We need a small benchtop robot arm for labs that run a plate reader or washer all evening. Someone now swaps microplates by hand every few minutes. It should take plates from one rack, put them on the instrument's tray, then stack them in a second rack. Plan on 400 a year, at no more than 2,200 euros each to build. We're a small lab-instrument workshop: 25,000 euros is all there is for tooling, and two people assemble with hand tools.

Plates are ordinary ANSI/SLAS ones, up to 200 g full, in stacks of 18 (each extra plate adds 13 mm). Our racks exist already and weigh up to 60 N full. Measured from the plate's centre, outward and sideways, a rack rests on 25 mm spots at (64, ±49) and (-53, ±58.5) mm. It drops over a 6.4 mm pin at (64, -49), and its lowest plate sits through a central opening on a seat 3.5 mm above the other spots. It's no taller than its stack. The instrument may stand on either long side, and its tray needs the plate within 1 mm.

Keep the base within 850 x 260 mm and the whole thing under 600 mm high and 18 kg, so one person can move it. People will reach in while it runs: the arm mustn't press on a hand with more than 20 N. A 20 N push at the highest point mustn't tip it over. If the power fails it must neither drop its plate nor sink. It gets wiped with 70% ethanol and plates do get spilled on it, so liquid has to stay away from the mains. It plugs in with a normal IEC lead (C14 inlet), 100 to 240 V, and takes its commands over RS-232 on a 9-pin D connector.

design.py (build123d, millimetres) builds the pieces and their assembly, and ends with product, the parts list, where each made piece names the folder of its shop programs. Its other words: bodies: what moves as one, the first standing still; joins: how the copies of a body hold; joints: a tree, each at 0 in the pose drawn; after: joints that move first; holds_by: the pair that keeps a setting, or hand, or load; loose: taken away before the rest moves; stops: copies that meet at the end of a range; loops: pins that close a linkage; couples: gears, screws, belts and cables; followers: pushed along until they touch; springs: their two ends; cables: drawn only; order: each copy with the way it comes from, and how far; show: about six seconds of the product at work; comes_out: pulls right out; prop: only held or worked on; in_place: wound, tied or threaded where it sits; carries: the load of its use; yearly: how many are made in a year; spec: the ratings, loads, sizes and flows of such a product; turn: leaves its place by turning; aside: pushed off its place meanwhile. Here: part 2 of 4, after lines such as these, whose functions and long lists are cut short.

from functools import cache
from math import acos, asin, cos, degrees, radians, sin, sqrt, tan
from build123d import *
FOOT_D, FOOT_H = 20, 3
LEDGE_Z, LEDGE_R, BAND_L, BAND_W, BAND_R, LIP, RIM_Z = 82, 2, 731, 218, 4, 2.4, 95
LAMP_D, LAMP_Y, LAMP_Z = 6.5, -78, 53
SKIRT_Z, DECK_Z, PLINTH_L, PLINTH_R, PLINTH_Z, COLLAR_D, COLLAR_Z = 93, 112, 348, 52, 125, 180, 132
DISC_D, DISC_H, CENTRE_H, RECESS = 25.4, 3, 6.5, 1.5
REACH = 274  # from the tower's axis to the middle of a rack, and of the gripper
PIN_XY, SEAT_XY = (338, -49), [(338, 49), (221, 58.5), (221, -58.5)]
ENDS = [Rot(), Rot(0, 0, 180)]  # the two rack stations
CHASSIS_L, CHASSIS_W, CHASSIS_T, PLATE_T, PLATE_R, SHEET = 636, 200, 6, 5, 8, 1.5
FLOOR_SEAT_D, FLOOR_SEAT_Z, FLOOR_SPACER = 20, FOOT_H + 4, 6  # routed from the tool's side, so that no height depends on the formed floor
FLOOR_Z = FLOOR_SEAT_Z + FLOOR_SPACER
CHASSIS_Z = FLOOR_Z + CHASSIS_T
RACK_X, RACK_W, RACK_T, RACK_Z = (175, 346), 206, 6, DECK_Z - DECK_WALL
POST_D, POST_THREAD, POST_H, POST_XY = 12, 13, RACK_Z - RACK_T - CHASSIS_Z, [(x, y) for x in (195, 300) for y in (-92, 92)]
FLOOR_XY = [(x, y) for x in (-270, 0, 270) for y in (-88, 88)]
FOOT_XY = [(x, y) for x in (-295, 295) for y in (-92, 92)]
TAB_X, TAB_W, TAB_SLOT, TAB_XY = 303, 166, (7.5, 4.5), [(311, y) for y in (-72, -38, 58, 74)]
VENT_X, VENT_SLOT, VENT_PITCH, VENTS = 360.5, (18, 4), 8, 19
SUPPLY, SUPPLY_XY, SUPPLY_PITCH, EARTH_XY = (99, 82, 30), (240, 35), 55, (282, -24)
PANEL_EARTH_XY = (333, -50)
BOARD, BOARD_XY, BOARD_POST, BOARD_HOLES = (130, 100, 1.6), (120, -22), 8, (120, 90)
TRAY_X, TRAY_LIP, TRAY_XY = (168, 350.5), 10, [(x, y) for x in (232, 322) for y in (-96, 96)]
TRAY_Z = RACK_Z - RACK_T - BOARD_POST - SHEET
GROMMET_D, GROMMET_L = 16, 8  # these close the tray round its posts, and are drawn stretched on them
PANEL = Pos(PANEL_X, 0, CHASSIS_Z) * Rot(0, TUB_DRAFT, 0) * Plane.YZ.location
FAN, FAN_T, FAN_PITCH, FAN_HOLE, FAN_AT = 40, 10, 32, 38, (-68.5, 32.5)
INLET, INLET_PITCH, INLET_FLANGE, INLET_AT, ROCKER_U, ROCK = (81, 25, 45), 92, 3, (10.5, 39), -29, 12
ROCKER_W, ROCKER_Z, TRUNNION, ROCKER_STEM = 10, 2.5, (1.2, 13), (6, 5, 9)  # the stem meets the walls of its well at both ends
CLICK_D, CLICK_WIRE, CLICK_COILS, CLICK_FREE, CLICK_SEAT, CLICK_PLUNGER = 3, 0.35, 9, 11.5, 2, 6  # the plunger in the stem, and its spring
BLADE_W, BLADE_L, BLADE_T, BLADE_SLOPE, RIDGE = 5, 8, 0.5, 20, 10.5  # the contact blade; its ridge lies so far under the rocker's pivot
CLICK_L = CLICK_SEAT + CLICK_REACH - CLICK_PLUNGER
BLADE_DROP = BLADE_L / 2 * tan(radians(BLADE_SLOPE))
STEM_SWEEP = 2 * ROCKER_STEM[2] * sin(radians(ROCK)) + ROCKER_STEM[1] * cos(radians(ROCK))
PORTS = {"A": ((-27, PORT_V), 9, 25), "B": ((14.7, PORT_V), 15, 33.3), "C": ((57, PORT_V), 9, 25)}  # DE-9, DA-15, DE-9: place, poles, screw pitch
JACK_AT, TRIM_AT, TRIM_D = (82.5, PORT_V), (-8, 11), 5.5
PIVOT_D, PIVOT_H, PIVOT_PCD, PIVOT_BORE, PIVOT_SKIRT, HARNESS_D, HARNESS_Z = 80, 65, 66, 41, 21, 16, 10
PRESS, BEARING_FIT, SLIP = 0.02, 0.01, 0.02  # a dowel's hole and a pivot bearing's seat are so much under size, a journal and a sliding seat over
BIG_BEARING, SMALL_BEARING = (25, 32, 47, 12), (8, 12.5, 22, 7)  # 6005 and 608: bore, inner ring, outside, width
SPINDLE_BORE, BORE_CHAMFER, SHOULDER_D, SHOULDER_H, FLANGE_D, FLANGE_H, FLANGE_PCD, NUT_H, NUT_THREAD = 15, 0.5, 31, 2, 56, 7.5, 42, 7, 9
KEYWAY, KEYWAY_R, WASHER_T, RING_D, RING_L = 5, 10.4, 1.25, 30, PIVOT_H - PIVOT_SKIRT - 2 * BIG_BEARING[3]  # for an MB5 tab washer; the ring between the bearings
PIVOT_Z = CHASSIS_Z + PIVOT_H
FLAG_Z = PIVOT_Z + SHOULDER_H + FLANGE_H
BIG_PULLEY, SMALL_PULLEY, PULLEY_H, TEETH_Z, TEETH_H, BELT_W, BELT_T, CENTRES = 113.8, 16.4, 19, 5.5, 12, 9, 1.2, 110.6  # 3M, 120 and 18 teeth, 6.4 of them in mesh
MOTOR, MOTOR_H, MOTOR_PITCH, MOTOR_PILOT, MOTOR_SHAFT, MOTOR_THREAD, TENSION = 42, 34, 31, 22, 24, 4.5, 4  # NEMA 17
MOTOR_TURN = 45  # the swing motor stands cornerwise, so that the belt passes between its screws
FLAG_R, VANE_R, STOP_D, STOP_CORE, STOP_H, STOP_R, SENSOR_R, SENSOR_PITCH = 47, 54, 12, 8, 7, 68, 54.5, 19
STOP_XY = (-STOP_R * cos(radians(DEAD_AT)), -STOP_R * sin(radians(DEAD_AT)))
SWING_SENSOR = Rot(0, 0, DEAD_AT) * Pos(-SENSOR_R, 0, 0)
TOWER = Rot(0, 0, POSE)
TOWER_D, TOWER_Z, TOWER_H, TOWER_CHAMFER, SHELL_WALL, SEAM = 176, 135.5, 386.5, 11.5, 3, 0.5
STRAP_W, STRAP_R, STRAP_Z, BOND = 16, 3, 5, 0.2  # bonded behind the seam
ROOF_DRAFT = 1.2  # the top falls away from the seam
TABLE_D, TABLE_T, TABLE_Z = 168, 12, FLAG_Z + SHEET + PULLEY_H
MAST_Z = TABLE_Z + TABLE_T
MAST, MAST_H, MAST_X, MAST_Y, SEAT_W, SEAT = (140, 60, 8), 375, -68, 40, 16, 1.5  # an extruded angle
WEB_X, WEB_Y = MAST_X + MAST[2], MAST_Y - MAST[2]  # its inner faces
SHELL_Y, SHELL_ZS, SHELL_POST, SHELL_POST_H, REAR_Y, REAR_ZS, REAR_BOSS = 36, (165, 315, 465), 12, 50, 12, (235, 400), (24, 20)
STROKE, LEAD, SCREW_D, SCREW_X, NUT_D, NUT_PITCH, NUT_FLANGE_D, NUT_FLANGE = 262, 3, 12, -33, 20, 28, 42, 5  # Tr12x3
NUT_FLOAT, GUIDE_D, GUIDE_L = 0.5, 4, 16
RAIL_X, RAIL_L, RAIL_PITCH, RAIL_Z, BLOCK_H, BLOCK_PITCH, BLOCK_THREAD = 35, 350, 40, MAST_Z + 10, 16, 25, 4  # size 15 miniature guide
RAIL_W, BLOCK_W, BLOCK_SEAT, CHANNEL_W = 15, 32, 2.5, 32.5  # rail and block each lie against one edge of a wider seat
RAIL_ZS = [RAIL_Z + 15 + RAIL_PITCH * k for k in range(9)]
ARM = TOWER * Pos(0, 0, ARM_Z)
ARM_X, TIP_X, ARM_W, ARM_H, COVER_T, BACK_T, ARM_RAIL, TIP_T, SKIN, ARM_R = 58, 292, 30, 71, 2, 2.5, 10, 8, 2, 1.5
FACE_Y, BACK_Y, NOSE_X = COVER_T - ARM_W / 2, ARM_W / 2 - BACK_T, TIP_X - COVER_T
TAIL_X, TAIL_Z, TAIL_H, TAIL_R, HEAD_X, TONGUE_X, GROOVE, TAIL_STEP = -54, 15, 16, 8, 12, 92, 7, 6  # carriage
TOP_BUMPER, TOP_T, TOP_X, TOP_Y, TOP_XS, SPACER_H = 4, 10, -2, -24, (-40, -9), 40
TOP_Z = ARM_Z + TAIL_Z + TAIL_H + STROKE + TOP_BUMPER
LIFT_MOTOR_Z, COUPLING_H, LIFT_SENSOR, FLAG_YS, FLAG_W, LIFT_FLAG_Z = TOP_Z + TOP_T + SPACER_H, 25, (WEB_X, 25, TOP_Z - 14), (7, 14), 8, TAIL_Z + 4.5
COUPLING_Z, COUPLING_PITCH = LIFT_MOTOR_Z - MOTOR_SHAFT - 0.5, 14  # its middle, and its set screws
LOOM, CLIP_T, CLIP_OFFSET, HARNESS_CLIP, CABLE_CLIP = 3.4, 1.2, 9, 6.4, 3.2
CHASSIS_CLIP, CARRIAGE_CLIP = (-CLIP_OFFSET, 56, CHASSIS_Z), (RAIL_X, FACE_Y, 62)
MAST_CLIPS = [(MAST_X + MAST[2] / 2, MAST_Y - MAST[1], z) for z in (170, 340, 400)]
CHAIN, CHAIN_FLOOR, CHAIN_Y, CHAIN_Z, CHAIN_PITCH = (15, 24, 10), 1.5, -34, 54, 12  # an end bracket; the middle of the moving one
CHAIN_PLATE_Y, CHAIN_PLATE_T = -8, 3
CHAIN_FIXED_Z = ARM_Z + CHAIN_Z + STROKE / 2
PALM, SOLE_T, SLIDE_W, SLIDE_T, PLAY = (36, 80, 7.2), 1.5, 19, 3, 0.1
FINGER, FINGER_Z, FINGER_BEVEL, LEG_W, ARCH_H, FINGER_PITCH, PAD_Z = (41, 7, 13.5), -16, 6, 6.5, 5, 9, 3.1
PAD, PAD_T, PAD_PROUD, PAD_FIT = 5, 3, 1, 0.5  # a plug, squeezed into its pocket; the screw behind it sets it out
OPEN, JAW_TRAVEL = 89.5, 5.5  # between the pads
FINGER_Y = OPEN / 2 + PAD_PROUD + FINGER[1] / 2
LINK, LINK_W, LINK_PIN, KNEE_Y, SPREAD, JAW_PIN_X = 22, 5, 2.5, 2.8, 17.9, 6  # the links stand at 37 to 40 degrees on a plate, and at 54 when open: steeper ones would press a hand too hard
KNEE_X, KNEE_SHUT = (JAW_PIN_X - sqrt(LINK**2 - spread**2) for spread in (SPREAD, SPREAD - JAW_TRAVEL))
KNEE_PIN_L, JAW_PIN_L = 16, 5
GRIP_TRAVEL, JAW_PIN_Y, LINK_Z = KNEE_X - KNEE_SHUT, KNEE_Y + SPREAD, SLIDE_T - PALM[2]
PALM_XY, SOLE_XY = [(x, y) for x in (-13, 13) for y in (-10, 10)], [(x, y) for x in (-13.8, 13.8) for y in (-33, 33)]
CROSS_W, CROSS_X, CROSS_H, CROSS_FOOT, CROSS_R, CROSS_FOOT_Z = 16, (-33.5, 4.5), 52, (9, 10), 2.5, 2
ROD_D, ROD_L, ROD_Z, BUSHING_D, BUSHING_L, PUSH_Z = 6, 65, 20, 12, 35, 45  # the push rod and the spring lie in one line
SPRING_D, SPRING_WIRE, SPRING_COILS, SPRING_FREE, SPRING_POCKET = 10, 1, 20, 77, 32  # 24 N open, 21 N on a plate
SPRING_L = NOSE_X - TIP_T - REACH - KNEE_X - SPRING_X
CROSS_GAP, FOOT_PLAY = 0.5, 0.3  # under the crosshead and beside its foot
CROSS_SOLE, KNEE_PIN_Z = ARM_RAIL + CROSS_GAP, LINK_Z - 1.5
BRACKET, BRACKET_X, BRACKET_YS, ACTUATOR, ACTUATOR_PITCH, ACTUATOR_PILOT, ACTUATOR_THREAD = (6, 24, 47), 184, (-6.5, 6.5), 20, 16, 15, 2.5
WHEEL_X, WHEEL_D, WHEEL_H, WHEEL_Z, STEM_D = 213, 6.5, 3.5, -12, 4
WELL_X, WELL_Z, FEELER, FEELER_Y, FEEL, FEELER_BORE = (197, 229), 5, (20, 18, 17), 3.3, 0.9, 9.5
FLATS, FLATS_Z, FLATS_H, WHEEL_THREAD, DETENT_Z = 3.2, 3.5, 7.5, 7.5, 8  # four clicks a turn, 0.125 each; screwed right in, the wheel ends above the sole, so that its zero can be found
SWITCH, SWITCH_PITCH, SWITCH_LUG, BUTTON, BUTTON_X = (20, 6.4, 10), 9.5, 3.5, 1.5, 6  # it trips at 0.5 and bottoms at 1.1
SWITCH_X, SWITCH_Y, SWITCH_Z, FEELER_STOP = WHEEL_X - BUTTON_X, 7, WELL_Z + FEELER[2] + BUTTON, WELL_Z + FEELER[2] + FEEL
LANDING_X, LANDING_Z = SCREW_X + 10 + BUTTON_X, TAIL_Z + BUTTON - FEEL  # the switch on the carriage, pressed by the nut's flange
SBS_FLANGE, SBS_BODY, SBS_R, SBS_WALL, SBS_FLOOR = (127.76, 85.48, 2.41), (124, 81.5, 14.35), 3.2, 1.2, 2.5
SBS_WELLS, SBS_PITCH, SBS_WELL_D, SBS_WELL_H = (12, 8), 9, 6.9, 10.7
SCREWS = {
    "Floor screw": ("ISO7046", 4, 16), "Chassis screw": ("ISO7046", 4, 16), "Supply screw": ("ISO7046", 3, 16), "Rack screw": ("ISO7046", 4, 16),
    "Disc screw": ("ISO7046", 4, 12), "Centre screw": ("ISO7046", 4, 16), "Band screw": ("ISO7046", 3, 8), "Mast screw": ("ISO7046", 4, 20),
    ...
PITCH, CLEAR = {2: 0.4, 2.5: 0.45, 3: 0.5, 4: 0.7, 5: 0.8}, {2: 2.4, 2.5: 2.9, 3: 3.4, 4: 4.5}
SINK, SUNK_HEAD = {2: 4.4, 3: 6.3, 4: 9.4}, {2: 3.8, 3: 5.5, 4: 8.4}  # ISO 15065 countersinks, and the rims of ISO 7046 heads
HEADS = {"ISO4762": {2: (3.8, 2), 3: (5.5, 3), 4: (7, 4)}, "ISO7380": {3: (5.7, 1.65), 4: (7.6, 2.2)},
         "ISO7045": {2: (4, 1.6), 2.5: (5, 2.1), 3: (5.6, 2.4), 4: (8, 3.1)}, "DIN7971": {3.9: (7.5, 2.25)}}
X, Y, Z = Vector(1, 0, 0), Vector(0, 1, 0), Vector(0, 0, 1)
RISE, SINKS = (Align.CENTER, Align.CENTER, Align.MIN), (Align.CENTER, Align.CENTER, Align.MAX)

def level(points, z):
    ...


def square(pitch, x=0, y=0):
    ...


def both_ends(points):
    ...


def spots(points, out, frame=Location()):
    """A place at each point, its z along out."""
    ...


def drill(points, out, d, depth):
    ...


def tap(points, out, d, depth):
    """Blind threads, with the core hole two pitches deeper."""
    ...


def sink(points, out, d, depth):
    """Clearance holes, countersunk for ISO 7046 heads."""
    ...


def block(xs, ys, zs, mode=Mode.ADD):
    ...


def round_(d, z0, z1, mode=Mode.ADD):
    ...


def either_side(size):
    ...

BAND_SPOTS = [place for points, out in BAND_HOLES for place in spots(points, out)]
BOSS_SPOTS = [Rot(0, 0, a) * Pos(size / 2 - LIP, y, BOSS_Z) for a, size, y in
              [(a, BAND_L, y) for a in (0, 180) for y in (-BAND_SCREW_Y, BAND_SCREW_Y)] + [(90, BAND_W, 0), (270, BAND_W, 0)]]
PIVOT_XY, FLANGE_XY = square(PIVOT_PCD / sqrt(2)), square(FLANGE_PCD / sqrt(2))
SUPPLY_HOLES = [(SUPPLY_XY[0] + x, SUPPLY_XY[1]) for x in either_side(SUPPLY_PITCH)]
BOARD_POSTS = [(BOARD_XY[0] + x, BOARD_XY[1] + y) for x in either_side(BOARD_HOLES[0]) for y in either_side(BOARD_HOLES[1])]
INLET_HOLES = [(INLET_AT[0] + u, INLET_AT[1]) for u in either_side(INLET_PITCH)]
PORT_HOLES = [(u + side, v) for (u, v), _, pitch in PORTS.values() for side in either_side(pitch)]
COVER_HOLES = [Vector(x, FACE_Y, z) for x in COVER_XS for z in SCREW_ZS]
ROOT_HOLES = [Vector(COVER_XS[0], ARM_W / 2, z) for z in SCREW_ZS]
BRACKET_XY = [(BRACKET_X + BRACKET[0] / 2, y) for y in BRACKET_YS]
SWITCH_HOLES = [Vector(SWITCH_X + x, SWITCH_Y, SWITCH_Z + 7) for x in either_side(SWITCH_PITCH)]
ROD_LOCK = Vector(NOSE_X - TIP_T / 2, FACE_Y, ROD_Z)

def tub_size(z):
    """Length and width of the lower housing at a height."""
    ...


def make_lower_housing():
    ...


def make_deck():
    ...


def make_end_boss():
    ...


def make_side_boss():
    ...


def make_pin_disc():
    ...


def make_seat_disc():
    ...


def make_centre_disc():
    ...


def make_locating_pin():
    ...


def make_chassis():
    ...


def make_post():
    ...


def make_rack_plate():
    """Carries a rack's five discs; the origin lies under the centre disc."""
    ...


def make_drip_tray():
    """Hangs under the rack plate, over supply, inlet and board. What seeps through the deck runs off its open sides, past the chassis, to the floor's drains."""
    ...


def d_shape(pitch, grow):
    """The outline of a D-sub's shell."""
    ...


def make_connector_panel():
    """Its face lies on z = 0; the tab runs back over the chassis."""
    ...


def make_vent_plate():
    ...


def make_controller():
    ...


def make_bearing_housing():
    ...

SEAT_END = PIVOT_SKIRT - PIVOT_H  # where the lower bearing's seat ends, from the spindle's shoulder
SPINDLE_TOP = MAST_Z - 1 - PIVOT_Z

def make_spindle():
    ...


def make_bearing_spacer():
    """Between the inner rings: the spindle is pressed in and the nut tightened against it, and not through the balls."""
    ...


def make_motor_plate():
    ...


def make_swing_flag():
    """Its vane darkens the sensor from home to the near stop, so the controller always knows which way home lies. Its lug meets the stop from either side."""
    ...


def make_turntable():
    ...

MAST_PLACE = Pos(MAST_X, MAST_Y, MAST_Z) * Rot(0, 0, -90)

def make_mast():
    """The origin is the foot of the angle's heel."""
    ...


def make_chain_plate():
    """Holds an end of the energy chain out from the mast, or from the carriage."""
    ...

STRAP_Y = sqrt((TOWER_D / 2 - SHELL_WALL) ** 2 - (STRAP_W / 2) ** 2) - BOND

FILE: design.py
STRAP_RIM, STRAP_TOP = TOWER_H - TOWER_CHAMFER - SHELL_WALL * tan(radians(22.5)), TOWER_H - SHELL_WALL - STRAP_W / 2 * tan(radians(ROOF_DRAFT)) - BOND


def make_seam_strap():
    """Up one side, across the roof and down the other: it makes one sleeve of the two shells, and shuts their seam."""
    with BuildPart() as strap:
        with BuildSketch(Plane.YZ):
            for inset, mode in ((0, Mode.ADD), (SHEET, Mode.SUBTRACT)):
                side, rim, top = STRAP_Y - inset, STRAP_RIM - inset * tan(radians(22.5)), STRAP_TOP - inset
                half = [(side, STRAP_Z), (side, rim), (side - top + rim, top)]
                with BuildSketch(mode=mode) as arch:
                    Polygon(*half, *[(-y, z) for y, z in half[::-1]], align=None)
                    fillet(arch.vertices().filter_by(lambda v: v.Y > STRAP_Z + 1), STRAP_R + SHEET - inset)
        extrude(amount=STRAP_W / 2, both=True)
    return strap.part


def make_shell_boss():
    """Bonded into the rear shell; the origin is the mouth of its insert."""
    with BuildPart() as boss:
        with BuildSketch(Plane.XY.offset(-REAR_BOSS[1] / 2)):
            with Locations((-MAST_X, -REAR_Y)):
                Circle(TOWER_D / 2 - SHELL_WALL - 0.15)
            Rectangle(TOWER_D, REAR_BOSS[0], align=(Align.MAX, Align.CENTER), mode=Mode.INTERSECT)
        extrude(amount=REAR_BOSS[1])
        drill([(0, 0, 0)], X, 4, 8)
    return boss.part


# ======== Arm
def make_arm():
    """Hollowed from the side that the cover shuts."""
    end, roof, step = NOSE_X - TIP_T, ARM_H - ARM_RAIL, TONGUE_X + 4
    with BuildPart() as arm:
        block((ARM_X, NOSE_X), (FACE_Y, ARM_W / 2), (0, ARM_H))
        chamfer(arm.edges().filter_by(Axis.Z).group_by(Axis.X)[-1].sort_by(Axis.Y)[0], 1.5)
        fillet(arm.edges().filter_by(Axis.X).group_by(Axis.Y)[-1], ARM_R)
        with BuildSketch(Plane.XZ.offset(-BACK_Y)) as room:
            Polygon((ARM_X - 20, SKIN - 0.05), (step, SKIN - 0.05), (step, ARM_RAIL), (WELL_X[0], ARM_RAIL), (WELL_X[0], WELL_Z), (WELL_X[1], WELL_Z), (WELL_X[1], ARM_RAIL),
                    (end, ARM_RAIL), (end, roof), (step, roof), (step, ARM_H - SKIN + 0.05), (ARM_X - 20, ARM_H - SKIN + 0.05), align=None)
            fillet(room.vertices().filter_by(lambda v: v.X == end or v.Y < ARM_RAIL or v.Y > roof), 4.5)
            with Locations((SWITCH_X, FEELER_STOP)):
                Rectangle(SWITCH[0], SWITCH[2] + BUTTON - FEEL, align=(Align.CENTER, Align.MIN), mode=Mode.SUBTRACT)
        extrude(amount=ARM_W, mode=Mode.SUBTRACT)
        block((SWITCH_X - 11, SWITCH_X + 11), (FACE_Y, SWITCH_Y), (SWITCH_Z - 1, SWITCH_Z + 11), Mode.SUBTRACT)  # the switch's pad stops the feeler before the switch bottoms
        with BuildSketch():  # the crosshead's foot runs here, and stops at both ends
            with Locations((REACH + (KNEE_X + KNEE_SHUT) / 2, 0)):
                RectangleRounded(CROSS_FOOT[0] + GRIP_TRAVEL, CROSS_FOOT[1] + FOOT_PLAY, CROSS_R - 0.2)
        extrude(amount=ARM_RAIL + 1, mode=Mode.SUBTRACT)
        tap(COVER_HOLES[2:], -Y, 3, 5)
        tap(SWITCH_HOLES, -Y, 2, 4.5)
        drill(ROOT_HOLES, Y, CLEAR[3], BACK_T)
        tap([(REACH + x, y, 0) for x, y in PALM_XY], -Z, 2, 4.5)
        sink(level(BRACKET_XY, 0), -Z, 3, ARM_RAIL)
        drill([(WHEEL_X, 0, 0)], -Z, STEM_D + 0.05, WELL_Z)
        drill([(NOSE_X, 0, ROD_Z)], X, ROD_D + SLIP, TIP_T)
        drill([ROD_LOCK], -Y, 3, -FACE_Y)
    return arm.part


def make_arm_cover():
    with BuildPart() as cover:
        with BuildSketch() as section:
            Polygon((ARM_X, -ARM_W / 2), (TIP_X, -ARM_W / 2), (TIP_X, ARM_W / 2), (NOSE_X, ARM_W / 2), (NOSE_X, FACE_Y), (ARM_X, FACE_Y), align=None)
            fillet(section.vertices().sort_by_distance((NOSE_X, FACE_Y))[0], COVER_T)
            fillet(section.vertices().sort_by_distance((TIP_X, -ARM_W / 2))[0], 2 * COVER_T)
        extrude(amount=ARM_H)
        drill([p - Y * COVER_T for p in COVER_HOLES], -Y, CLEAR[3], COVER_T)
    return cover.part


def make_gripper_body():
    """z = 0 lies against the arm."""
    length, width, height = PALM
    with BuildPart() as body:
        with BuildSketch():
            RectangleRounded(length, width, 1.5)
        extrude(amount=-height)
        chamfer(body.edges().group_by(Axis.Z)[-1], 1)
        block(either_side(SLIDE_W + PLAY), either_side(width), (-height, LINK_Z + PLAY), Mode.SUBTRACT)
        with BuildSketch(Plane.XY.offset(-height)) as room:
            edge = [(JAW_PIN_X, JAW_PIN_Y), (KNEE_SHUT, KNEE_Y)]
            Polygon(*edge, *[(x, -y) for x, y in edge[::-1]], align=None)
            offset(amount=LINK_W / 2 + 0.4)
        extrude(amount=JAW_PIN_L + 0.3, mode=Mode.SUBTRACT)
        with BuildSketch():
            with Locations(((KNEE_X + KNEE_SHUT) / 2, 0)):
                RectangleRounded(GRIP_TRAVEL + LINK_PIN + 2, 2 * KNEE_Y + LINK_PIN + 2, 2.2)
        extrude(amount=-height, mode=Mode.SUBTRACT)
        drill(level(PALM_XY, 0), Z, CLEAR[2], height)
        tap(level(SOLE_XY, -height), -Z, 2, 5.2)
    return body.part


def make_sole_plate():
    with BuildPart() as sole:
        with BuildSketch():
            RectangleRounded(*PALM[:2], 1.5)
        extrude(amount=SOLE_T)
        sink(level(PALM_XY + SOLE_XY, 0), -Z, 2, SOLE_T)
    return sole.part


def make_jaw_slide():
    """The link's pin is pressed down flush in one of the two holes beside the origin, as the slide serves left or right."""
    finger = FINGER_Y - JAW_PIN_Y
    with BuildPart() as slide:
        block(either_side(SLIDE_W), (-7.7, finger + FINGER[1] / 2), (0, SLIDE_T))
        chamfer(slide.edges().filter_by(Axis.Z), 0.5)
        drill([(x, 0, SLIDE_T) for x in (-JAW_PIN_X, JAW_PIN_X)], Z, LINK_PIN - PRESS, SLIDE_T)
        drill([(x, finger, SLIDE_T) for x in either_side(FINGER_PITCH)], Z, CLEAR[2.5], SLIDE_T)
    return slide.part


PAD_XS = either_side(FINGER[0] - LEG_W)


def make_finger():
    length, thick, height = FINGER
    seat = -PALM[2] - FINGER_Z
    with BuildPart() as finger:
        with BuildSketch(Plane.XZ) as side:
            Rectangle(length, height, align=RISE[1:])
            chamfer(side.vertices().group_by(Axis.Y)[-1], FINGER_BEVEL)
            RectangleRounded(length - 2 * LEG_W, 2 * ARCH_H, 2.2, mode=Mode.SUBTRACT)
            with Locations((0, seat)):
                Rectangle(SLIDE_W + 0.4, height, align=RISE[1:], mode=Mode.SUBTRACT)
        extrude(amount=thick / 2, both=True)
        drill([(x, 0, seat) for x in either_side(FINGER_PITCH)], Z, 2.5, seat)
        drill([(x, thick / 2, PAD_Z) for x in PAD_XS], Y, 4, thick)
        drill([(x, -thick / 2, PAD_Z) for x in PAD_XS], -Y, PAD - PAD_FIT, PAD_T - PAD_PROUD)
    return finger.part


def make_pad():
    return tube(PAD, 0, PAD_T)


def make_link():
    with BuildPart() as link:
        with BuildSketch():
            with Locations((LINK / 2, 0)):
                SlotCenterToCenter(LINK, LINK_W)
        extrude(amount=SHEET)
        drill([(0, 0, SHEET), (LINK, 0, SHEET)], Z, LINK_PIN + 0.05, SHEET)
    return link.part


def make_crosshead():
    """Runs on a ball bushing, and holds the spring in a pocket. The origin lies between its two pins, level with the arm's underside."""
    back, front = CROSS_X
    pins, deep = [(0, y, CROSS_FOOT_Z) for y in (-KNEE_Y, KNEE_Y)], KNEE_PIN_Z + KNEE_PIN_L - CROSS_FOOT_Z
    with BuildPart() as cross:
        block(CROSS_X, either_side(CROSS_W), (CROSS_SOLE, CROSS_H))
        with BuildSketch(Plane.XY.offset(CROSS_FOOT_Z)):
            RectangleRounded(*CROSS_FOOT, CROSS_R)
        extrude(amount=CROSS_SOLE - CROSS_FOOT_Z)
        drill([(front, 0, ROD_Z)], X, BUSHING_D + SLIP, front - back)
        drill([(front, 0, PUSH_Z)], X, SPRING_D + 0.5, SPRING_POCKET)
        drill(pins, -Z, LINK_PIN + SLIP, deep)  # the pins stop where the reamer did
        drill(pins, -Z, LINK_PIN - 0.1, deep + 0.6)
    return cross.part


def make_closing_spring():
    return tube(SPRING_D, SPRING_D - 2 * SPRING_WIRE, SPRING_L)


def make_actuator_bracket():
    thick, width, height = BRACKET
    with BuildPart() as bracket:
        block((0, thick), either_side(width), (0, height))
        drill([(thick, 0, PUSH_Z - ARM_RAIL)], X, ACTUATOR_PILOT + 0.2, thick)
        drill([(thick, y, z) for y, z in square(ACTUATOR_PITCH, 0, PUSH_Z - ARM_RAIL)], X, CLEAR[2], thick)
        tap([(thick / 2, y, 0) for y in BRACKET_YS], -Z, 3, 8)
    return bracket.part


def make_feeler():
    """The origin lies on the thumb wheel's axis."""
    length, width, height = FEELER
    with BuildPart() as feeler:
        with Locations((0, FEELER_Y, 0)):
            Box(length, width, height, align=RISE)
        drill([(0, 0, 0)], -Z, 3, height)
        drill([(0, 0, 0)], -Z, STEM_D + 0.2, FEELER_BORE)
        drill([(-length / 2, 0, DETENT_Z - WELL_Z)], -X, 3, length / 2)
    return feeler.part


def make_thumb_wheel():
    """z counts from the arm's underside."""
    shoulder = FLATS_Z + FLATS_H
    with BuildPart() as wheel:
        round_(WHEEL_D, WHEEL_Z, WHEEL_Z + WHEEL_H)
        round_(STEM_D, WHEEL_Z, shoulder)
        round_(3, shoulder, shoulder + WHEEL_THREAD)
        chamfer(wheel.edges().filter_by(GeomType.CIRCLE).sort_by(Axis.Z)[-1], 0.4)
        round_(3, shoulder, shoulder + 1, Mode.SUBTRACT)  # thread relief
        round_(2.3, shoulder, shoulder + 1)
        with PolarLocations(FLATS / 2, 4):
            block((0, 1), either_side(STEM_D), (FLATS_Z, shoulder), Mode.SUBTRACT)
    return wheel.part


# ======== Bought parts, to their catalogue sizes; teeth of pulleys and belt, balls of bearings and guide, and the grommets' ribs are left off
def tube(outside, bore, length):
    with BuildPart() as part:
        round_(outside, 0, length)
        if bore:
            round_(bore, 0, length, Mode.SUBTRACT)
    return part.part


def hexagon(flats, z0, z1, mode=Mode.ADD):
    extrude(Pos(0, 0, z0) * Face(Wire.make_polygon([X.rotate(Axis.Z, 60 * k) * flats / sqrt(3) for k in range(6)])), z1 - z0, Z, mode=mode)


@cache
def screw(name):
    standard, d, length = SCREWS[name]
    across, top = HEADS.get(standard, {}).get(d, (d, 0))
    with BuildPart() as part:
        round_(d, -length, 0)
        chamfer(part.edges().sort_by(Axis.Z)[0], 0.1 * d)
        if standard == "ISO7046":
            Cone(d / 2, SINK[d] / 2, (SINK[d] - d) / 2, align=SINKS)
            round_(SUNK_HEAD[d], -length, 0, Mode.INTERSECT)
        elif top:
            round_(across, 0, top)
            fillet(part.edges().sort_by(Axis.Z)[-1], top * (0.1 if standard == "ISO4762" else 0.7))
        if standard == "DIN7971":
            block(either_side(across), either_side(1), (top / 2, top), Mode.SUBTRACT)
        elif standard in ("ISO7045", "ISO7046"):
            with PolarLocations(0, 2, angular_range=180):
                block(either_side(d), either_side(0.2 * d), (top - 0.3 * d, top), Mode.SUBTRACT)
        else:
            hexagon({"ISO4762": 0.8, "ISO7380": 0.65, "ISO4026": 0.5}[standard] * d, top - 0.4 * d, top, Mode.SUBTRACT)
    return part.part


def make_nut(flats, bore, height):
    with BuildPart() as nut:
        hexagon(flats, 0, height)
        round_(bore, 0, height, Mode.SUBTRACT)
    return nut.part


def make_standoff(flats, d, height, stud):
    """Hexagon, tapped above, with a stud below."""
    with BuildPart() as standoff:
        hexagon(flats, 0, height)
        round_(d, -stud, 0)
        round_(d, 1, height, Mode.SUBTRACT)
    return standoff.part


def make_dowel(d, length):
    with BuildPart() as dowel:
        round_(d, 0, length)
        chamfer(dowel.edges().filter_by(GeomType.CIRCLE), 0.2)
    return dowel.part


def make_shoulder_screw():
    """z = 0 is the shoulder that seats."""
    with BuildPart() as part:
        round_(3, -7, 0)
        round_(GUIDE_D, 0, GUIDE_L)
        round_(7, GUIDE_L, GUIDE_L + 3)
        hexagon(2, GUIDE_L + 1, GUIDE_L + 3, Mode.SUBTRACT)
    return part.part


def make_spindle_bush():
    with BuildPart() as bush:
        round_(SPINDLE_BORE + 0.05, -8, 0)
        round_(21, 0, 1)
        round_(SPINDLE_BORE - 2, -8, 1, Mode.SUBTRACT)
        fillet(bush.edges(Select.LAST).filter_by(GeomType.CIRCLE).sort_by(Axis.Z)[-1], 1)
    return bush.part


def make_chain_end():
    width, length, height = CHAIN
    with BuildPart() as end:
        Box(*CHAIN, align=RISE)
        block(either_side(width - 5), either_side(length), (CHAIN_FLOOR, height), Mode.SUBTRACT)
        drill([(0, y, CHAIN_FLOOR) for y in either_side(CHAIN_PITCH)], Z, 3.2, CHAIN_FLOOR)
    return end.part


def make_foot(d, height):
    with BuildPart() as foot:
        round_(d, -height, 0)
    return foot.part


def make_insert():
    with BuildPart() as insert:
        round_(4, -6, 0)
        round_(3, -6, 0, Mode.SUBTRACT)
    return insert.part


def make_clip(bore):
    """A P-clip; the cable runs along y, beside the screw."""
    with BuildPart() as clip:
        block((-4, CLIP_OFFSET), either_side(8), (0, CLIP_T))
        with Locations((CLIP_OFFSET, 0, bore / 2 + CLIP_T)):
            Cylinder(bore / 2 + CLIP_T, 8, rotation=(90, 0, 0))
            Cylinder(bore / 2, 8, rotation=(90, 0, 0), mode=Mode.SUBTRACT)
        round_(CLEAR[3], 0, CLIP_T, Mode.SUBTRACT)
    return clip.part


def make_ring_terminal():
    with BuildPart() as terminal:
        round_(8, 0, 0.8)
        block((0, 15), either_side(4), (0, 0.8))
        block((7, 15), either_side(4), (0, 4))
        round_(4.3, 0, 1, Mode.SUBTRACT)
    return terminal.part


SUPPLY_TERMINALS = [Vector(SUPPLY[0] / 2 - 6, y, 16) for y in (19, 9.5, 0, -9.5, -19)]  # L, N, earth, -, +


def make_power_supply():
    length, width, height = SUPPLY
    with BuildPart() as supply:
        Box(*SUPPLY, align=RISE)
        block((length / 2 - 14, length), either_side(width - 4), (6, height), Mode.SUBTRACT)
        block((length / 2 - 12, length / 2), either_side(48), (6, 15))
        with Locations(*SUPPLY_TERMINALS):
            Cylinder(3, 1, align=SINKS)
        drill([(x, 0, 0) for x in either_side(SUPPLY_PITCH)], -Z, 3, 5)
    return supply.part


INLET_TERMINALS = [Vector(u, 0, -INLET[2] - 6) for u in (-20, -5, 10)]  # L, N, earth

def make_mains_inlet():
    """Switch, IEC 60320 C14 inlet and fuse drawer in one flange."""
    length, width, depth = INLET
    face = INLET_FLANGE + 1.5
    with BuildPart() as inlet:
        with BuildSketch() as flange:
            half = [(44, -15.5), (53, 0), (44, 15.5)]
            Polygon(*half, *[(-u, -v) for u, v in half], align=None)
            fillet(flange.vertices(), 5)
        extrude(amount=INLET_FLANGE)
        block(either_side(length), either_side(width), (-depth, face))
        block((ROCKER_U - 8, ROCKER_U + 8), either_side(22), (face - 1, face), Mode.SUBTRACT)
        with Locations((ROCKER_U, 0, 0)):
            block(either_side(ROCKER_W), either_side(16), (-5, face), Mode.SUBTRACT)
        with Locations((ROCKER_U, 0, ROCKER_Z)):  # the well for stem and blade, and the rocker's bearings
            Box(ROCKER_W, STEM_SWEEP, RIDGE + BLADE_DROP + BLADE_T, align=SINKS, mode=Mode.SUBTRACT)
            Cylinder((TRUNNION[0] + PLAY) / 2, TRUNNION[1] + PLAY, rotation=(0, 90, 0), mode=Mode.SUBTRACT)
        with BuildSketch(Plane.XY.offset(face)) as socket:
            with Locations((-10, 0)):
                Rectangle(16.5, 23.5)
            chamfer(socket.vertices().group_by(Axis.X)[-1], 4.5)
        extrude(amount=-17, mode=Mode.SUBTRACT)
        with Locations((-12, 7, face - 17), (-12, -7, face - 17), (-8, 0, face - 17)):
            Box(4, 2, 15, align=RISE)
        block((0.5, 39.5), either_side(23), (face - 1, face), Mode.SUBTRACT)  # the fuse drawer's seam
        block((1.1, 38.9), either_side(21.8), (face - 1, face))
        block((3, 36), (0, 9), (face - 0.5, face), Mode.SUBTRACT)
        block((-2, 1.1), either_side(3.5), (face - 2, face), Mode.SUBTRACT)  # the notch that the drawer is prised out by
        with Locations(*INLET_TERMINALS):
            Box(6.3, 0.8, 6, align=RISE)
        drill([(u, 0, INLET_FLANGE) for u in either_side(INLET_PITCH)], Z, CLEAR[3], INLET_FLANGE)
    return inlet.part


def make_rocker():
    with BuildPart() as rocker:
        with BuildSketch(Plane.YZ):
            Polygon((-7, -1.5), (7, -1.5), (6.5, 5), (0, 3.5), (-6.5, 5), align=None)
        extrude(amount=(ROCKER_W - PLAY) / 2, both=True)
        Cylinder(TRUNNION[0] / 2, TRUNNION[1], rotation=(0, 90, 0))  # trunnions
        Box(*ROCKER_STEM, align=SINKS)
        round_(CLICK_D + PLAY, -ROCKER_STEM[2], CLICK_SEAT, Mode.SUBTRACT)
    return rocker.part


def make_rocker_plunger():
    """z = 0 takes the spring."""
    with BuildPart() as plunger:
        round_(CLICK_D, CLICK_D / 2 - CLICK_PLUNGER, 0)
        with Locations((0, 0, CLICK_D / 2 - CLICK_PLUNGER)):
            Sphere(CLICK_D / 2)
    return plunger.part


def make_contact_blade():
    with BuildPart() as blade:
        with BuildSketch(Plane.YZ):
            top = [(-BLADE_L / 2, -BLADE_DROP), (0, 0), (BLADE_L / 2, -BLADE_DROP)]
            Polygon(*[(y, z - BLADE_T) for y, z in top], *top[::-1], align=None)
        extrude(amount=BLADE_W / 2, both=True)
    return blade.part


def make_fan():
    with BuildPart() as fan:
        with BuildSketch():
            RectangleRounded(FAN, FAN, 4)
            Circle(FAN_HOLE / 2, mode=Mode.SUBTRACT)
            with GridLocations(FAN_PITCH, FAN_PITCH, 2, 2):
                Circle(1.6, mode=Mode.SUBTRACT)
        extrude(amount=-FAN_T)
        round_(20, -FAN_T, -1)
        with PolarLocations(0, 2, 0, 180):
            block(either_side(FAN - 1), either_side(2), (-FAN_T, 1.5 - FAN_T))
        with PolarLocations(13.5, 7), Locations((0, 0, -4.5)):
            Box(9, 7, 0.8, rotation=(40, 0, 0))
    return fan.part


GUARD_WIRE = 1.4


def make_fan_guard():
    with BuildPart() as guard:
        for radius in (7.5, 14):
            with Locations((0, 0, 1.3 * GUARD_WIRE)):
                Torus(radius, GUARD_WIRE / 2)
        with BuildSketch():
            for side in (1, -1):  # two wires, each bent to a V with an eye at both ends
                for u in either_side(FAN_PITCH):
                    root, eye = Vector(0, side * 4), Vector(u, side * FAN_PITCH / 2)
                    SlotCenterPoint((root + eye) / 2, eye, GUARD_WIRE)
            with GridLocations(FAN_PITCH, FAN_PITCH, 2, 2):
                Circle(3.4)
                Circle(2, mode=Mode.SUBTRACT)
        extrude(amount=GUARD_WIRE)
    return guard.part


def make_port(name, plug):
    """A D-sub with solder cups; z = 0 is its flange's face."""
    _, poles, pitch = PORTS[name]
    contacts = [((k - (count - 1) / 2) * 2.77, v) for count, v in ((poles // 2 + 1, 1.42), (poles // 2, -1.42)) for k in range(count)]
    with BuildPart() as port:
        block(either_side(pitch + 5.8), either_side(12.5), (-3, 0))
        extrude(d_shape(pitch, 0), 6, Z)
        extrude(d_shape(pitch, 0), 8, -Z)
        drill([(u, 0, 0) for u in either_side(pitch)], Z, 2.85, 3)
        if plug:
            extrude(d_shape(pitch, -0.4), 6, Z, mode=Mode.SUBTRACT)
            with Locations(*contacts):
                Cylinder(0.5, 5, align=RISE)
        else:
            drill(level(contacts, 6), Z, 1.3, 5)
    return port.part


def make_jack():
    with BuildPart() as jack:
        round_(6.5, -13, -8)
        round_(8, -8, 0)
        round_(10, 0, 2)
        round_(5.6, -7, 2, Mode.SUBTRACT)
        round_(2, -7, 0)
    return jack.part


def make_lamp():
    with BuildPart() as lamp:
        round_(LAMP_D - 0.3, -12, 0)
        with Locations(*[(0, 0, -z) for z in (1, 2.5, 4, 5.5)]):  # barbs
            Cone(LAMP_D / 2 - 0.15, LAMP_D / 2 + 0.04, 0.7, align=SINKS)
            Cylinder(LAMP_D / 2 + 0.04, 0.6, align=RISE)
        round_(8.5, 0, 1.2)
        with Locations((0, 0, 1.2)):
            Sphere(2.5)
    return lamp.part


def make_lock_nut():
    with BuildPart() as nut:
        round_(38, 0, NUT_H - 1)
        round_(SHOULDER_D, 0, NUT_H)
        round_(BIG_BEARING[0], 0, NUT_H, Mode.SUBTRACT)
        with PolarLocations(19, 4):
            Box(4, 5, NUT_H - 1, align=RISE, mode=Mode.SUBTRACT)
    return nut.part


def make_tab_washer():
    """One tab is bent into a slot of the nut; the others are left off"""
    with BuildPart() as washer:
        round_(SHOULDER_D, 0, WASHER_T)
        round_(BIG_BEARING[0] + 0.1, 0, WASHER_T, Mode.SUBTRACT)
        block((KEYWAY_R + 0.1, SHOULDER_D / 2), either_side(KEYWAY - 0.2), (0, WASHER_T))
        block((SHOULDER_D / 2 - 1, 18.4), either_side(KEYWAY - 0.2), (0, WASHER_T - 0.25))
        block((17.2, 18.4), either_side(KEYWAY - 0.2), (-4, 0))
    return washer.part


def make_stepper():
    with BuildPart() as motor:
        Box(MOTOR, MOTOR, MOTOR_H, align=SINKS)
        chamfer(motor.edges().filter_by(Axis.Z), 4)
        round_(MOTOR_PILOT, 0, 2)
        round_(5.1, -20, 2, Mode.SUBTRACT)
        drill(level(square(MOTOR_PITCH), 0), Z, 3, MOTOR_THREAD)
    return motor.part


def make_stepper_shaft():
    with BuildPart() as shaft:
        round_(5, -20, MOTOR_SHAFT)
        block((2, 3), either_side(5), (6, MOTOR_SHAFT), Mode.SUBTRACT)
    return shaft.part


def make_large_pulley():
    with BuildPart() as pulley:
        round_(FLANGE_D, 0, PULLEY_H)
        round_(BIG_PULLEY, TEETH_Z, TEETH_Z + TEETH_H)
        round_(BIG_BEARING[0], 0, PULLEY_H, Mode.SUBTRACT)
        drill(level(FLANGE_XY, PULLEY_H), Z, CLEAR[4], PULLEY_H)
    return pulley.part


def make_small_pulley():
    with BuildPart() as pulley:
        round_(17, -7, 0)
        round_(SMALL_PULLEY, 0, TEETH_H)
        for z in (0, TEETH_H):
            round_(21, z - 0.5, z + 0.5)
        round_(5, -7, TEETH_H + 1, Mode.SUBTRACT)
        drill([(8.5, 0, -3.5)], X, 3, 8.5)
    return pulley.part


def make_belt():
    lap = degrees(acos((BIG_PULLEY - SMALL_PULLEY) / 2 / CENTRES))
    with BuildPart() as belt:
        with BuildSketch():
            for grow, mode in ((BELT_T, Mode.ADD), (0, Mode.SUBTRACT)):
                with BuildLine():
                    large = CenterArc((0, 0), BIG_PULLEY / 2 + grow, lap - 180, 360 - 2 * lap)
                    small = CenterArc((-CENTRES, 0), SMALL_PULLEY / 2 + grow, 180 - lap, 2 * lap)
                    Line(large @ 1, small @ 0)
                    Line(small @ 1, large @ 0)
                make_face(mode=mode)
        extrude(amount=BELT_W)
    return belt.part


def make_home_sensor():
    """Its slot opens toward +x, parallel to its base."""
    with BuildPart() as sensor:
        block(either_side(13), either_side(6.5), (0, 10.5))
        block(either_side(7), either_side(SENSOR_PITCH + 6), (0, 2))
        block((-2.5, 7), either_side(7), (3.75, 6.75), Mode.SUBTRACT)
        drill([(0, y, 2) for y in either_side(SENSOR_PITCH)], Z, 3.2, 2)
    return sensor.part


def make_rail():
    """Along y, on z = 0."""
    with BuildPart() as rail:
        block(either_side(RAIL_W), (0, RAIL_L), (0, 10))
        for x in (-7.5, 6):
            block((x, x + 1.5), (0, RAIL_L), (6, 8), Mode.SUBTRACT)
        holes = [(0, z - RAIL_Z, 10) for z in RAIL_ZS]
        drill(holes, Z, 3.5, 10)
        drill(holes, Z, 6, 4.5)
    return rail.part


def make_ball_block():
    with BuildPart() as slider:
        block(either_side(BLOCK_W), either_side(59), (4, BLOCK_H))
        block(either_side(15.1), either_side(59), (0, 10.05), Mode.SUBTRACT)
        for x in (-7.6, 6.05):
            block((x, x + 1.55), either_side(59), (6.05, 7.95))
        drill(level(square(BLOCK_PITCH), BLOCK_H), Z, 3, BLOCK_THREAD)
    return slider.part


THREAD_L = TOP_Z - MAST_Z


def make_lead_screw():
    with BuildPart() as lead:
        round_(SCREW_D, 0, THREAD_L)
        round_(SMALL_BEARING[0] + BEARING_FIT / 2, -SMALL_BEARING[3], THREAD_L + SMALL_BEARING[3])  # k6
        round_(SMALL_BEARING[0], THREAD_L, COUPLING_Z - 0.5 - MAST_Z)
        block((3.5, 5), either_side(SCREW_D), (THREAD_L + TOP_T + 2, COUPLING_Z), Mode.SUBTRACT)
    return lead.part


def make_lead_nut():
    with BuildPart() as nut:
        round_(NUT_FLANGE_D, -NUT_FLANGE, 0)
        round_(NUT_D, 0, TAIL_H)
        round_(SCREW_D, -NUT_FLANGE, TAIL_H, Mode.SUBTRACT)
        drill([(x, 0, 0) for x in either_side(NUT_PITCH)], Z, GUIDE_D + 2 * NUT_FLOAT, NUT_FLANGE)
    return nut.part


def make_coupling():
    with BuildPart() as coupling:
        Cylinder(10, COUPLING_H)
        round_(5, 0, COUPLING_H, Mode.SUBTRACT)
        round_(SMALL_BEARING[0], -COUPLING_H, 0, Mode.SUBTRACT)
        drill([(10, 0, z) for z in either_side(COUPLING_PITCH)], X, 3, 10)
    return coupling.part


def make_actuator():
    with BuildPart() as actuator:
        Box(ACTUATOR, ACTUATOR, 30, align=SINKS)
        round_(ACTUATOR_PILOT, 0, 1.5)
        round_(9, 0, 26)
        round_(4.1, -10, 26, Mode.SUBTRACT)
        drill(level(square(ACTUATOR_PITCH), 0), Z, 2, ACTUATOR_THREAD)
    return actuator.part


SWITCH_LUGS = [Vector(x, -SWITCH[1] / 2, SWITCH[2] + SWITCH_LUG) for x in (8, 0, -8)]  # common, normally open, normally closed


def make_snap_switch():
    """Its button stands out of its underside, and its solder lugs out of its top."""
    with BuildPart() as switch:
        block(either_side(SWITCH[0]), (-SWITCH[1], 0), (0, SWITCH[2]))
        with Locations(*SWITCH_LUGS):
            Box(0.5, 1.6, SWITCH_LUG, align=SINKS)
        drill([(BUTTON_X, -SWITCH[1] / 2, 0)], -Z, 2.5, 4.5)
        drill([(x, 0, 7) for x in either_side(SWITCH_PITCH)], Y, CLEAR[2], SWITCH[1])
    return switch.part


def make_ball_plunger():
    with BuildPart() as plunger:
        round_(3, -7, 0)
        round_(1.55, -2.5, 0, Mode.SUBTRACT)
        block(either_side(3), either_side(0.4), (-7, -6.3), Mode.SUBTRACT)
    return plunger.part


def make_ball():
    with BuildPart() as ball:
        Sphere(0.75)
    return ball.part


def make_microplate():
    length, width, height = SBS_BODY
    with BuildPart() as plate:
        for *outline, top in (SBS_FLANGE, SBS_BODY):
            with BuildSketch():
                RectangleRounded(*outline, SBS_R)
            extrude(amount=top)
        with BuildSketch():  # inside the skirt, under the wells
            RectangleRounded(length - 2 * SBS_WALL, width - 2 * SBS_WALL, SBS_R - SBS_WALL)
        extrude(amount=SBS_FLOOR, mode=Mode.SUBTRACT)
        with Locations((0, 0, height)), GridLocations(SBS_PITCH, SBS_PITCH, *SBS_WELLS):
            Hole(SBS_WELL_D / 2, SBS_WELL_H)
    return plate.part


def screws(name, points, out, frame=Location()):
    return [place * screw(name) for place in spots(points, out, frame)]


def along(point, out, frame=Location()):
    return spots([point], out, frame)[0]


RACKS = [turn * Pos(0, 0, DECK_Z - RECESS) for turn in ENDS]
SWING_MOTOR, LIFT_MOTOR = Pos(-CENTRES, 0, PIVOT_Z) * Rot(0, 0, MOTOR_TURN), TOWER * Pos(SCREW_X, 0, LIFT_MOTOR_Z) * Rot(180, 0, 0)
PINION = Pos(-CENTRES, 0, FLAG_Z + SHEET + TEETH_Z)
BIG_SEATS = [Pos(0, 0, CHASSIS_Z + PIVOT_SKIRT), Pos(0, 0, PIVOT_Z - BIG_BEARING[3])]
SMALL_SEATS = [TOWER * Pos(SCREW_X, 0, z) for z in (MAST_Z - SMALL_BEARING[3], TOP_Z)]
SENSORS = [Pos(0, 0, PIVOT_Z + PLATE_T) * SWING_SENSOR, TOWER * Plane(LIFT_SENSOR, -Y, X).location]
ROCKER = PANEL * Pos(INLET_AT[0] + ROCKER_U, INLET_AT[1], ROCKER_Z)
CLICK = ROCKER * Rot(ROCK, 0, 0) * Pos(0, 0, CLICK_SEAT - CLICK_L)
LAMP = Pos(-tub_size(LAMP_Z)[0] / 2 - 0.15, LAMP_Y, LAMP_Z) * Rot(0, -90, 0)
SUPPLY_PLACE, BOARD_PLACE = Pos(*SUPPLY_XY, CHASSIS_Z + FLOOR_SPACER), Pos(*BOARD_XY, CHASSIS_Z + BOARD_POST)
EARTHS = [Pos(*at) * Rot(0, 0, 90) for at in ((*EARTH_XY, CHASSIS_Z), (*PANEL_EARTH_XY, CHASSIS_Z + SHEET))]
REAR_BOSSES = [TOWER * Pos(MAST_X, REAR_Y, z) for z in REAR_ZS]
CLIPS = [Pos(*CHASSIS_CLIP), *(TOWER * Plane(p, -X, -Y).location for p in MAST_CLIPS), ARM * Plane(CARRIAGE_CLIP, -Z, -Y).location]
CHAIN_PLATES = [TOWER * Plane((WEB_X, 0, CHAIN_FIXED_Z), Y, X).location, ARM * Plane((HEAD_X, 0, CHAIN_Z), Y, -X).location]
CHAIN_ENDS = [place * Pos(CHAIN_Y, 0, CHAIN_PLATE_T) for place in CHAIN_PLATES]
PLATE_SWITCH, LANDING_SWITCH = ARM * Pos(SWITCH_X, SWITCH_Y, SWITCH_Z), ARM * Pos(LANDING_X, FACE_Y - SWITCH[1], LANDING_Z) * Rot(0, 0, 180)
BUTTONS = [place * Pos(BUTTON_X, -SWITCH[1] / 2, pressed - BUTTON) for place, pressed in ((PLATE_SWITCH, 0), (LANDING_SWITCH, FEEL))]
LOCK = TOWER * BIG_SEATS[0] * Pos(0, 0, -WASHER_T)
PUSHER = along((BRACKET_X, 0, PUSH_Z), X, ARM)
LINK_ANGLE, LINK_SHUT = (degrees(asin(spread / LINK)) for spread in (SPREAD, SPREAD - JAW_TRAVEL))

if __name__ == "__main__":
    post, rack_plate, end_boss, side_boss, shell_boss = make_post(), make_rack_plate(), make_end_boss(), make_side_boss(), make_shell_boss()
    seat_disc, pin_disc, centre_disc, locating_pin = make_seat_disc(), make_pin_disc(), make_centre_disc(), make_locating_pin()
    slide, finger, pad, link, stepper, shaft, sensor = make_jaw_slide(), make_finger(), make_pad(), make_link(), make_stepper(), make_stepper_shaft(), make_home_sensor()
    insert, standoff, chain_plate, switch = make_insert(), make_standoff(5.5, 3, BOARD_POST, 5), make_chain_plate(), make_snap_switch()
    assembly = Compound(children=[
        make_lower_housing(),  # Lower housing-1
        *[Pos(x, y, FOOT_H) * make_foot(FOOT_D, FOOT_H) for x, y in FOOT_XY],  # Foot
        Pos(0, 0, FLOOR_Z) * make_chassis(),  # Chassis-1
        *[Pos(x, y, FLOOR_SEAT_Z) * tube(12, 4.3, FLOOR_SPACER) for x, y in FLOOR_XY],  # Floor spacer
        *screws("Floor screw", level(FLOOR_XY, FOOT_H), -Z),  # Floor screw
        *[Pos(x, y, CHASSIS_Z) * post for x, y in both_ends(POST_XY)],  # Post
        *screws("Chassis screw", level(both_ends(POST_XY) + PIVOT_XY, FLOOR_Z), -Z),  # Chassis screw
        *[turn * Pos(REACH, 0, RACK_Z - RACK_T) * rack_plate for turn in ENDS],  # Rack plate
        *screws("Rack screw", level(both_ends(POST_XY), RACK_Z), Z),  # Rack screw
        make_deck(),  # Deck-1
        *[place * end_boss for place in BOSS_SPOTS[:4]],  # End boss
        *[place * side_boss for place in BOSS_SPOTS[4:]],  # Side boss
        *[place * Pos(0, 0, -LIP) * insert for place in BAND_SPOTS],  # Deck insert
        *[place * screw("Band screw") for place in BAND_SPOTS],  # Band screw
        *[rack * Pos(x, y) * seat_disc for rack in RACKS for x, y in SEAT_XY],  # Seat disc
        *[rack * Pos(REACH, 0) * centre_disc for rack in RACKS],  # Centre disc
        *[rack * Pos(*PIN_XY) * pin_disc for rack in RACKS],  # Pin disc
        *[rack * Pos(x, y, DISC_H) * screw("Disc screw") for rack in RACKS for x, y in SEAT_XY],  # Disc screw
        *[rack * Pos(REACH, 0, CENTRE_H) * screw("Centre screw") for rack in RACKS],  # Centre screw
        *[rack * Pos(*PIN_XY, DISC_H) * locating_pin for rack in RACKS],  # Locating pin
        PANEL * make_connector_panel(),  # Connector panel-1
        ENDS[1] * Pos((VENT_X + TAB_X) / 2, 0, CHASSIS_Z) * make_vent_plate(),  # Vent plate-1
        *screws("Tab screw", level(both_ends(TAB_XY), CHASSIS_Z + SHEET), Z),  # Tab screw
        PANEL * Pos(*INLET_AT) * make_mains_inlet(),  # Mains inlet-1
        ROCKER * Rot(ROCK, 0, 0) * make_rocker(),  # Rocker-1
        CLICK * make_rocker_plunger(),  # Rocker plunger-1
        CLICK * tube(CLICK_D, CLICK_D - 2 * CLICK_WIRE, CLICK_L),  # Rocker spring-1
        ROCKER * Pos(0, 0, -RIDGE) * make_contact_blade(),  # Contact blade-1
        *screws("Inlet screw", level(INLET_HOLES, INLET_FLANGE), Z, PANEL),  # Inlet screw
        *[PANEL * Pos(u, v, -SHEET) * Rot(180, 0, 0) * make_nut(5.5, 3, 4) for u, v in INLET_HOLES],  # Inlet nut
        PANEL * Pos(*FAN_AT, -SHEET) * make_fan(),  # Fan-1
        PANEL * Pos(*FAN_AT) * make_fan_guard(),  # Fan guard-1
        *screws("Fan screw", level(square(FAN_PITCH, *FAN_AT), GUARD_WIRE), Z, PANEL),  # Fan screw
        PANEL * Pos(*PORTS["A"][0], -SHEET) * make_port("A", True),  # Serial plug-1
        PANEL * Pos(*PORTS["B"][0], -SHEET) * make_port("B", False),  # Auxiliary socket-1
        PANEL * Pos(*PORTS["C"][0], -SHEET) * make_port("C", False),  # Serial socket-1
        *[PANEL * Pos(u, v) * make_standoff(4.75, 2.85, 5, 5) for u, v in PORT_HOLES],  # Jack post
        PANEL * Pos(*JACK_AT) * make_jack(),  # Jack-1
        PANEL * Pos(*JACK_AT, -SHEET - 2) * make_nut(10, 8, 2),  # Jack nut-1
        LAMP * make_lamp(),  # Lamp-1
        SUPPLY_PLACE * make_power_supply(),  # Power supply-1
        *[Pos(x, y, CHASSIS_Z) * tube(12, 4.3, FLOOR_SPACER) for x, y in SUPPLY_HOLES],  # Floor spacer
        *screws("Supply screw", level(SUPPLY_HOLES, FLOOR_Z), -Z),  # Supply screw
        *[stud * tube(8, 4.3, 0.5) for stud in EARTHS],  # Toothed washer
        *[stud * Pos(0, 0, 0.5) * make_ring_terminal() for stud in EARTHS],  # Earth terminal
        EARTHS[0] * Pos(0, 0, 1.3) * screw("Earth screw"),  # Earth screw-1
        EARTHS[1] * Pos(0, 0, 1.3) * screw("Panel earth screw"),  # Panel earth screw-1
        EARTHS[1] * Pos(0, 0, -SHEET - 3.2) * make_nut(7, 4, 3.2),  # Earth nut-1
        *[Pos(x, y, CHASSIS_Z) * standoff for x, y in BOARD_POSTS],  # Standoff
        *[place * standoff for place in spots(level(TRAY_XY, RACK_Z - RACK_T), -Z)],  # Standoff
        Pos(0, 0, TRAY_Z) * make_drip_tray(),  # Drip tray-1
        *screws("Tray screw", level(TRAY_XY, TRAY_Z), -Z),  # Tray screw
        *[Pos(x, y, TRAY_Z - 2.5) * tube(GROMMET_D + 0.4, POST_D, GROMMET_L) for x, y in POST_XY],  # Post grommet
        BOARD_PLACE * make_controller(),  # Controller-1
        *screws("Board screw", level(BOARD_POSTS, CHASSIS_Z + BOARD_POST + BOARD[2]), Z),  # Board screw
        Pos(0, 0, CHASSIS_Z) * make_bearing_housing(),  # Bearing housing-1
        along((0, PIVOT_D / 2 + 1, CHASSIS_Z + HARNESS_Z), -Y) * tube(HARNESS_D + 0.4, HARNESS_D - 3, 18),  # Grommet-1
        *[seat * tube(BIG_BEARING[2], BIG_BEARING[1] + 0.1, BIG_BEARING[3]) for seat in BIG_SEATS],  # Pivot outer ring
        *[seat * tube(BIG_BEARING[1], BIG_BEARING[0], BIG_BEARING[3]) for seat in BIG_SEATS],  # Pivot inner ring
        TOWER * Pos(0, 0, PIVOT_Z) * make_spindle(),  # Spindle-1
        BIG_SEATS[0] * Pos(0, 0, BIG_BEARING[3]) * make_bearing_spacer(),  # Bearing spacer-1
        LOCK * make_tab_washer(),  # Tab washer-1
        LOCK * Pos(0, 0, -NUT_H) * make_lock_nut(),  # Lock nut-1
        *[along((0, 0, PIVOT_Z + z), out) * make_spindle_bush() for z, out in ((SEAT_END - NUT_THREAD, -Z), (SPINDLE_TOP, Z))],  # Spindle bush
        Pos(0, 0, PIVOT_Z) * make_motor_plate(),  # Motor plate-1
        *screws("Pivot screw", level(PIVOT_XY, PIVOT_Z + PLATE_T), Z),  # Pivot screw
        *[place * stepper for place in (SWING_MOTOR, LIFT_MOTOR)],  # Stepper
        *[place * shaft for place in (SWING_MOTOR * Rot(0, 0, -MOTOR_TURN), LIFT_MOTOR)],  # Stepper shaft
        *screws("Motor screw", level(square(MOTOR_PITCH), PLATE_T), Z, SWING_MOTOR),  # Motor screw
        PINION * make_small_pulley(),  # Small pulley-1
        along((8, 0, -3.5), X, PINION) * screw("Pulley screw"),  # Pulley screw-1
        Pos(0, 0, PINION.position.Z + (TEETH_H - BELT_W) / 2) * make_belt(),  # Belt-1
        Pos(*STOP_XY, PIVOT_Z + PLATE_T) * tube(STOP_CORE, 4.2, STOP_H),  # Swing stop-1
        Pos(*STOP_XY, PIVOT_Z + PLATE_T) * tube(STOP_D, STOP_CORE - 0.2, STOP_H),  # Stop sleeve-1
        Pos(*STOP_XY, PIVOT_Z + PLATE_T + STOP_H) * screw("Stop screw"),  # Stop screw-1
        *[place * sensor for place in SENSORS],  # Home sensor
        *[place * Pos(0, y, 2) * screw("Sensor screw") for place in SENSORS for y in either_side(SENSOR_PITCH)],  # Sensor screw
        TOWER * Pos(0, 0, FLAG_Z) * make_swing_flag(),  # Swing flag-1
        TOWER * Pos(0, 0, FLAG_Z + SHEET) * make_large_pulley(),  # Large pulley-1
        TOWER * Pos(0, 0, TABLE_Z) * make_turntable(),  # Turntable-1
        *screws("Table screw", level(FLANGE_XY, MAST_Z), Z, TOWER),  # Table screw
        TOWER * MAST_PLACE * make_mast(),  # Mast-1
